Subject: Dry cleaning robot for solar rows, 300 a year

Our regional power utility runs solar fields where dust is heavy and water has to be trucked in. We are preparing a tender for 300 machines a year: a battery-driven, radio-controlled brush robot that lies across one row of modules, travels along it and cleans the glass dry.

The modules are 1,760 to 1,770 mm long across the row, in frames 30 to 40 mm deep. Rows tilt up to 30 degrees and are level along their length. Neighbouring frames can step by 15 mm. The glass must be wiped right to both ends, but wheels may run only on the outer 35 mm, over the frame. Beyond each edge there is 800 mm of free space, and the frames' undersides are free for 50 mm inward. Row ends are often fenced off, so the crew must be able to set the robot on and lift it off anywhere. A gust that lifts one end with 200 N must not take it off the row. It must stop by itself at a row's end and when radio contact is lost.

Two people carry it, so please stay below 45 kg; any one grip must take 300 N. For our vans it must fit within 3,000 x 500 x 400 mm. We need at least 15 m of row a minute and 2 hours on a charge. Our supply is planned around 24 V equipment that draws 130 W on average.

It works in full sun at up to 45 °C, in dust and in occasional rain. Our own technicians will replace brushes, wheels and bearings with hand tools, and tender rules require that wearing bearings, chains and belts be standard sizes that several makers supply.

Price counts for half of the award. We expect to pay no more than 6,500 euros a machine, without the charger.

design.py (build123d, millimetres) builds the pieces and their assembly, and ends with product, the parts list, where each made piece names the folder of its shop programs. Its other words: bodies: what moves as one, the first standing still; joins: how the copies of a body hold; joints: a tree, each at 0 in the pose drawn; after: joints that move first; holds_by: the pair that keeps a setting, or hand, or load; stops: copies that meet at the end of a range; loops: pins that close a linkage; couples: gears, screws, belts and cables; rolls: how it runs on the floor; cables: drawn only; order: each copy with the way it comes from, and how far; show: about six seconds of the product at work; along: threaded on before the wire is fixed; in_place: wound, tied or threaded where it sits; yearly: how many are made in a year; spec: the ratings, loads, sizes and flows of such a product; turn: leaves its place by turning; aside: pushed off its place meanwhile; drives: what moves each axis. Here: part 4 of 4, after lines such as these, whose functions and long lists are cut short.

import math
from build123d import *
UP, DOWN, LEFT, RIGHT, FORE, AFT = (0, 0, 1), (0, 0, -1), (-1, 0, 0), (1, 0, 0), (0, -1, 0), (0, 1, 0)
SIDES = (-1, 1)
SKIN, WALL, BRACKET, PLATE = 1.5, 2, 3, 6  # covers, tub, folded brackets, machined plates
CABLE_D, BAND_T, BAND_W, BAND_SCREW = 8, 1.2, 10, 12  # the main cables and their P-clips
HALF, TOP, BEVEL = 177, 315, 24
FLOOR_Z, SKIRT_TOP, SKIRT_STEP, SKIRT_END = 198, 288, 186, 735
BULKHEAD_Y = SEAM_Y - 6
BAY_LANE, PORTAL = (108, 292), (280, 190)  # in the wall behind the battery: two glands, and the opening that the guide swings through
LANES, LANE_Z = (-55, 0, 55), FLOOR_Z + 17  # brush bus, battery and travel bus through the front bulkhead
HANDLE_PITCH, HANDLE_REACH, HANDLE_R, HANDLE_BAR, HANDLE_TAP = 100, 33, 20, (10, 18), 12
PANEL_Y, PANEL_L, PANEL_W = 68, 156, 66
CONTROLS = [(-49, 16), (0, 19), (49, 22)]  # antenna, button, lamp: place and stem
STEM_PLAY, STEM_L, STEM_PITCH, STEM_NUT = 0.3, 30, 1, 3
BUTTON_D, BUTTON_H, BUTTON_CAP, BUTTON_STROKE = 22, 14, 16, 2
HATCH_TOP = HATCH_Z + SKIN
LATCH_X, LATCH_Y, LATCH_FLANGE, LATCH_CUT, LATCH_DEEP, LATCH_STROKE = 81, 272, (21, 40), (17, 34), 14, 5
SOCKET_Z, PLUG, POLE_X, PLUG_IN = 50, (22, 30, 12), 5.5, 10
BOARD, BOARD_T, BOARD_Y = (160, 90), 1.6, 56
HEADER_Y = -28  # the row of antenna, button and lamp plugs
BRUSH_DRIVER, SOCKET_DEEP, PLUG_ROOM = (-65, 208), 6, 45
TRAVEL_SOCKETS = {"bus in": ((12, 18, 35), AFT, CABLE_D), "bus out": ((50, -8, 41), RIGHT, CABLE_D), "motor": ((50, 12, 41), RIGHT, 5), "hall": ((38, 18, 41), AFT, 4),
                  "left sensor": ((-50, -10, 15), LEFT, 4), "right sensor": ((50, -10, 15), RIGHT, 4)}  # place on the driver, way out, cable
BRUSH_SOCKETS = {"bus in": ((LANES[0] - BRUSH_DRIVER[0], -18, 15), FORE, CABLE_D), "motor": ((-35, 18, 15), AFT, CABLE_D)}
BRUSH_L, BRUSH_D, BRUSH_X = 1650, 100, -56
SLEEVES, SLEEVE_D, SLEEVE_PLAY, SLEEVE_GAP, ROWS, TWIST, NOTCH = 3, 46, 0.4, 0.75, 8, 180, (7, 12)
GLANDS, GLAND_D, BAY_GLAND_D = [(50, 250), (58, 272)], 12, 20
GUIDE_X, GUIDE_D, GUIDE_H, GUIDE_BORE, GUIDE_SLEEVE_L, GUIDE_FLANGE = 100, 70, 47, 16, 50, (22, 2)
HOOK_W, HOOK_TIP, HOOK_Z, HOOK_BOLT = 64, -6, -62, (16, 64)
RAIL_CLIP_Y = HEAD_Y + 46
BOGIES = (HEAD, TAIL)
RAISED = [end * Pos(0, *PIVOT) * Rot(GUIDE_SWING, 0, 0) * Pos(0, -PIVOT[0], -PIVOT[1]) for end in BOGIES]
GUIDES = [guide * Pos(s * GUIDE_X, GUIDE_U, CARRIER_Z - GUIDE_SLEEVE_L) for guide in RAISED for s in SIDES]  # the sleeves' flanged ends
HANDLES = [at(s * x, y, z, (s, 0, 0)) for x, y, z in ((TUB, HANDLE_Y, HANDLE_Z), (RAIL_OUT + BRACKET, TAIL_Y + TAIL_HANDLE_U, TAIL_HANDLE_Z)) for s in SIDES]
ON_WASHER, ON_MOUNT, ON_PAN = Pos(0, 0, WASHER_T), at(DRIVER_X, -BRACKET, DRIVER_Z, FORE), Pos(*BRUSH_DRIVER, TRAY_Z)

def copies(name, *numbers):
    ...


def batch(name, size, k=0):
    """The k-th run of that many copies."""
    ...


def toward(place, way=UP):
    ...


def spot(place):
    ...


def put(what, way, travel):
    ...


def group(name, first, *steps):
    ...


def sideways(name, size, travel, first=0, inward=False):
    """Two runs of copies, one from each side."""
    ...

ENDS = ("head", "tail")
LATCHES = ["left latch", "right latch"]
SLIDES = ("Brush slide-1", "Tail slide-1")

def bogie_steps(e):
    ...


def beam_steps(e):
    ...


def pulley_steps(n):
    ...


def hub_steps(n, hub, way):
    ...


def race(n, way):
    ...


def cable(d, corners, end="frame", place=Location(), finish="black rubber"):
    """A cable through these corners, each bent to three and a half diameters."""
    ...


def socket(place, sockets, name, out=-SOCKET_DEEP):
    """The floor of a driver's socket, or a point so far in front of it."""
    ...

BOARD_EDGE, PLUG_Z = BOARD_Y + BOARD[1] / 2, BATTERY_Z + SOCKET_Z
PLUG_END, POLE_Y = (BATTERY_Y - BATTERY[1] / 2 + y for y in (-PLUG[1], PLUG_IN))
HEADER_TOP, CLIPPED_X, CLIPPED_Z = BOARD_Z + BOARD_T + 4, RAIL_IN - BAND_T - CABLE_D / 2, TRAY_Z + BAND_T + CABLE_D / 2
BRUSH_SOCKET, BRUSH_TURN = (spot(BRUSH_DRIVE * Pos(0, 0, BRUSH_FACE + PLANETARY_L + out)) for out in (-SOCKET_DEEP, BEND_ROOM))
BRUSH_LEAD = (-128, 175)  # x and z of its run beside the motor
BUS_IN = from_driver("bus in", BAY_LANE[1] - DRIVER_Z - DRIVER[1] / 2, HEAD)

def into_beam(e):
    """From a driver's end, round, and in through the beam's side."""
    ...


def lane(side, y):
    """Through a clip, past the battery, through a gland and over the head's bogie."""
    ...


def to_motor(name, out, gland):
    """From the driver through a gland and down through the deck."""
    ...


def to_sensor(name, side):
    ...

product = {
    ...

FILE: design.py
    # Rails: the battery gives 25.6 V, 13 A at the motors' ratings and 25.2 A at their peaks, through its plug and two 4 mm2 wires to the board's 30 A fuse.
    #   Behind the main relay each drive has a fuse of its own: head and tail 7.5 A (4 A rated, 7.6 A peak), each on its own contacts and 1 mm2 pair of the travel bus,
    #   which goes to the head's driver and on through the beam to the tail's; the brush 10 A (5 A rated, 10 A peak), on two contacts and two 1 mm2 pairs of the brush bus.
    #   A travel driver's two bus sockets are wired pin to pin; the lead through the beam crosses the two power pairs, so that the tail's driver is fed from its own fuse.
    #   Each bus also has an RS-485 pair, with a TVS array at its socket, and an enable core. Behind the button: 3.3 V, 0.5 A from the board's converter for radio and logic.
    # Start: the controller sees that the drive rail is dead, charges it through 33 ohms, and only then closes the relay; a live rail means a welded contact, and it won't start.
    # Stop: the latching button feeds the relay's coil, the drivers' enable inputs and the converter, so letting it out cuts all three drives in two ways.
    # Motors: each travel motor has a three-phase cable and a Hall cable from the driver on its bogie; the brush motor has one cable for both, plugged at each end,
    #   whose bow behind the clip on the rail lets the brush down.
    # Sensors: the two edge sensors of each bogie take 24 V from that bogie's driver and report to its inputs. The board's gyro sees the span skew when a wheel slips:
    #   the leading end then waits, and at 1 degree both stop, before the guides can wedge. Button and lamp (24 V, 40 mA) plug into the board,
    #   and the antenna into the radio module's own socket; a loop in each of these leads lets the nose cover be lifted.
    "cables": [
        *[cable(3.9, [(s * POLE_X, POLE_Y, PLUG_Z), (s * POLE_X, PLUG_END - 12, PLUG_Z), (s * 2, 208, CLIPPED_Z), (s * 2, 172, CLIPPED_Z), (s * 2, 152, LANE_Z), (s * 2, BOARD_EDGE, LANE_Z)], finish=finish)
          for s, finish in zip(SIDES, ("black rubber", "red rubber"))],  # minus and plus
        cable(CABLE_D, [(LANES[2], BOARD_EDGE, LANE_Z), (LANES[2], BULKHEAD_Y + 40, LANE_Z), *lane(1, BUS_IN[0][1]), *BUS_IN[::-1]]),
        cable(CABLE_D, into_beam(0) + into_beam(1)[::-1]),
        cable(CABLE_D, [(LANES[0], BOARD_EDGE, LANE_Z), socket(ON_PAN, BRUSH_SOCKETS, "bus in")]),
        cable(CABLE_D, [*[socket(ON_PAN, BRUSH_SOCKETS, "motor", out) for out in (-SOCKET_DEEP, 20)], *lane(-1, 560), *[(-CLIPPED_X, RAIL_CLIP_Y, z) for z in (BAY_LANE[1], BRUSH_LEAD[1])],
                        *[(BRUSH_LEAD[0], y, BRUSH_LEAD[1]) for y in (SKIRT_END + 60, BRUSH_TURN[1])], BRUSH_TURN, BRUSH_SOCKET], "head brush slide"),
        *[cable(TRAVEL_SOCKETS[name][2], to_motor(name, out, gland), place=end) for end in BOGIES for name, out, gland in zip(("motor", "hall"), (0, 20), GLANDS)],
        *[cable(TRAVEL_SOCKETS[name][2], to_sensor(name, s), place=end) for end in BOGIES for name, s in zip(("left sensor", "right sensor"), SIDES)],
        *[cable(d, [(x, PANEL_Y, TOP + SKIN - STEM_L), (x, PANEL_Y, 272), (x, 120, 272), (x, 120, 243), (x, BOARD_Y + HEADER_Y, 243), (x, BOARD_Y + HEADER_Y, HEADER_TOP)])
          for d, (x, _) in zip((2, 4, 3), CONTROLS)],
    ],
    "order": [
        {"put": ["Pan-1"]}, put(batch("Pan nut", 7), DOWN, 5), put(["Battery tray-1"], UP, 130),
        *[step for k, s in enumerate(SIDES) for step in (group(f"skirt {k + 1}", [f"Skirt-{k + 1}"], put(batch("Side nut", 3, k), (-s, 0, 0), 5)), put([f"@skirt {k + 1}"], (s, 0, 0), 20))],
        put(["Bay wall-1"], UP, 210), group("bearer", ["Cover bearer-1"], put(batch("Top nut", 2), DOWN, 5)), put(["@bearer"], UP, 50),
        group("rear bulkhead", ["Rear bulkhead-1"], put(batch("Top nut", 2, 1), DOWN, 5)), put(["@rear bulkhead"], AFT, 40),
        group("nose tub", ["Nose tub-1"], *sideways("Nose nut", 2, 5, inward=True), put(batch("Standoff", 6), DOWN, 14)), put(["@nose tub"], FORE, 20),
        group("nose frame", ["Nose frame-1"], put(batch("End nut", 5), AFT, 5)), put(["@nose frame"], FORE, 20),
        put(batch("Vent", 2), DOWN, 10), put(batch("Vent nut", 2), UP, 8),
        put(batch("Grommet", 3), FORE, 8), put(batch("Bay gland", 2), AFT, 10), put(batch("Bay gland nut", 2), FORE, 8), *sideways("Handle", 1, 10), *sideways("Handle screw", 2, 16, inward=True),
        put(batch("Rail", 2), AFT, 240), put(batch("Rail end screw", 2), FORE, 20), put(batch("Rail spacer", 2), DOWN, 65),
        *sideways("Skirt bolt", 1, 70, inward=True), *sideways("Side washer", 1, 15), *sideways("Rail nut", 1, 15), put(["Cable clip-4"], RIGHT, 10), put(["Clip screw-1"], RIGHT, 12),
        *bogie_steps(0), put(["@head bogie"], DOWN, 210), put(batch("Rail washer", 4), UP, 10), put(batch("Rail screw", 4), UP, 50),
        group("head beam", ["Head beam-1"], put(batch("Splice plate", 2), AFT, 35), put(batch("Splice screw", 2), DOWN, 14), put(batch("Splice screw", 2, 2), UP, 14)),
        put(["@head beam"], AFT, 100), *beam_steps(0), put(["Tail beam-1"], AFT, 50), put(batch("Splice screw", 2, 1), DOWN, 14),
        group("saddle", ["Saddle-1"], put(batch("Saddle nut", 2), AFT, 5)), put(["@saddle"], UP, 60), put(batch("Saddle foot screw", 2), UP, 14),
        {"put": ["Cross bracket-1"], "path": [[0, -4, 0], [0, 0, 60]]}, put(batch("Saddle screw", 2), FORE, 14),
        *sideways("Cross bolt", 1, 40, inward=True), *sideways("Side washer", 1, 15, 2), *sideways("Rail nut", 1, 15, 2),
        *bogie_steps(1), put(["@tail bogie"], AFT, 220), put(batch("Rail washer", 4, 1), UP, 10), put(batch("Rail screw", 4, 1), UP, 50), *beam_steps(1),
        *[group(f"{end} slide", [SLIDES[e]], put([f"Edge brush-{e + 1}"], RIGHT, 5), put(batch("Edge brush screw", 2, e), RIGHT, 14)) for e, end in enumerate(ENDS)],
        group("brush drive", ["Motor plate-1"], put(["Brush motor-1", "Brush motor shaft-1"], AFT, 35), put(batch("Brush motor screw", 4), FORE, 18), *pulley_steps(2)),
        group("brush", ["Brush core-1"], *hub_steps(1, "Drive hub-1", FORE), *pulley_steps(1), race(1, FORE),
              *[put([f"Bristle sleeve-{k + 1}"], AFT, BRUSH_L * (SLEEVES - k) / SLEEVES + 20) for k in range(SLEEVES)], *hub_steps(2, "Idle hub-1", AFT), race(2, AFT),
              put(["@tail slide"], AFT, 45), put(["Belt guard-1"], FORE, 45), put(["@head slide"], FORE, 45),  # the belt is hung over the drive hub first
              put(batch("Motor spacer", 2), AFT, 5), put(["@brush drive"], AFT, 30), put(batch("Spacer washer", 2), AFT, 5), put(batch("Spacer screw", 2), AFT, 50),
              {"put": ["Belt-1"], "in_place": "wound"}),
        put(["@brush"], DOWN, 170), put(batch("Slide washer", 2), AFT, 5), put(batch("Slide screw", 2), AFT, 24), put(batch("Slide washer", 2, 1), FORE, 5), put(batch("Slide screw", 2, 1), FORE, 24),
        *[step for k, s in enumerate(SIDES) for step in (
            group(f"tail side {k + 1}", [f"Tail side plate-{k + 1}"], put([f"Handle-{k + 3}"], (s, 0, 0), 10), put(batch("Handle screw", 2, k + 2), (-s, 0, 0), 16)),
            put([f"@tail side {k + 1}"], AFT, 150))],
        *sideways("Side plate screw", 2, 18), put(["Blanking plug-1"], UP, 10), put(["Tail cover-1"], UP, 95), *sideways("Tail screw", 2, 16),
        put(["Controller board-1"], UP, 120), put(batch("Board screw", 6), UP, 10), put(["Brush driver-1"], UP, 125), put(batch("Pan screw", 2), UP, 12),
        put(batch("Cable clip", 3), UP, 120), put(copies("Pan screw", 5, 6, 7), UP, 12),
        put(["Battery pad-1"], UP, 125), put(["Battery-1"], UP, 125), put(["Battery strap-1"], UP, 125), put(batch("Pan screw", 2, 1), UP, 12), put(["Battery plug-1"], FORE, 12),
        group("top cover", ["Hatch-1"], put(batch("Hatch rib", 2), DOWN, 5), put(["Hatch seal-1"], DOWN, 15),
              *[put([f"Fixed leaf-{n}", f"Moving leaf-{n}"], UP, 10) for n in (1, 2)], put(batch("Hinge nut", 4, 1), DOWN, 8),
              *[{**put([f"Latch body-{n}", f"Latch bolt-{n}"], (0, 1, 1), 25), "turn": {"at": [0, LATCH_Y - LATCH_CUT[1] / 2, HATCH_TOP], "axis": RIGHT, "angle": 45}} for n in (1, 2)],
              {**put(["Top cover-1"], DOWN, 20), "aside": {bolt: [0, LATCH_STROKE, 0] for bolt in batch("Latch bolt", 2)}}, put(batch("Hinge nut", 4), DOWN, 8), put(copies("Cover tape", 2, 3), DOWN, 45),
              put(batch("Bay tape", 2), DOWN, 30)),
        put(["@top cover"], UP, 50), put(batch("Top screw", 4), UP, 12), *sideways("Side screw", 3, 12), put(["End plate-1"], FORE, 10), put(batch("End screw", 5), FORE, 12),
        group("nose cover", ["Nose cover-1"], put(["Control plate-1"], UP, 5), put(["Antenna-1"], UP, 35), put(["Power button-1", "Button cap-1"], UP, 35), put(["Lamp base-1", "Lamp dome-1"], UP, 35),
              put(["Antenna nut-1", "Button nut-1", "Lamp nut-1"], DOWN, 32), put(["Cover tape-1"], DOWN, 60), put(batch("Nose tape", 2), DOWN, 45)),
        put(["@nose cover"], UP, 60), *sideways("Nose screw", 2, 12),
    ],
    "show": [
        {"move": {latch: LATCH_STROKE for latch in LATCHES}, "seconds": 0.3}, {"move": {"hatch": 80}, "seconds": 0.7}, {"move": {"hatch": 0}, "seconds": 0.7},
        {"move": {**{latch: 0 for latch in LATCHES}, "button": BUTTON_STROKE}, "seconds": 0.3}, {"light": True, "seconds": 0.3},
        {"move": {"head travel": 720, "tail travel": 720, "brush drive": -3600}, "seconds": 2, "steady": True}, {"move": {"head travel": 0, "tail travel": 0, "brush drive": 0}, "seconds": 2, "steady": True},
    ],
    # Loads: a person carries each end by one handle with a jolt. If one bogie is held and the gyro doesn't stop the other, its rated 105 N wedges a roller with 920 N;
    #   on a row tilted 30 degrees the upper rollers take 221 N. A gust lifts one end against its hook. Both act here as they would on the guide turned up.
    "spec": {"grams": 41600, "volts": 24, "watts": 130, "run_hours": 2,
             "loads": [*[{"on": f"Handle-{k + 1}", "newtons": 300, "way": UP, "at": spot(place * Pos(0, 0, HANDLE_REACH))} for k, place in enumerate(HANDLES) if k % 2],
                       {"on": "Guide roller-1", "newtons": 920, "way": toward(RAISED[0], AFT), "at": spot(GUIDES[0] * Pos(0, -GUIDE_D / 2, GUIDE_SLEEVE_L / 2))},
                       {"on": "Hook-1", "newtons": 200, "way": toward(RAISED[0], DOWN), "at": spot(RAISED[0] * Pos(0, HOOK_TIP + 12, HOOK_Z))}]},
}
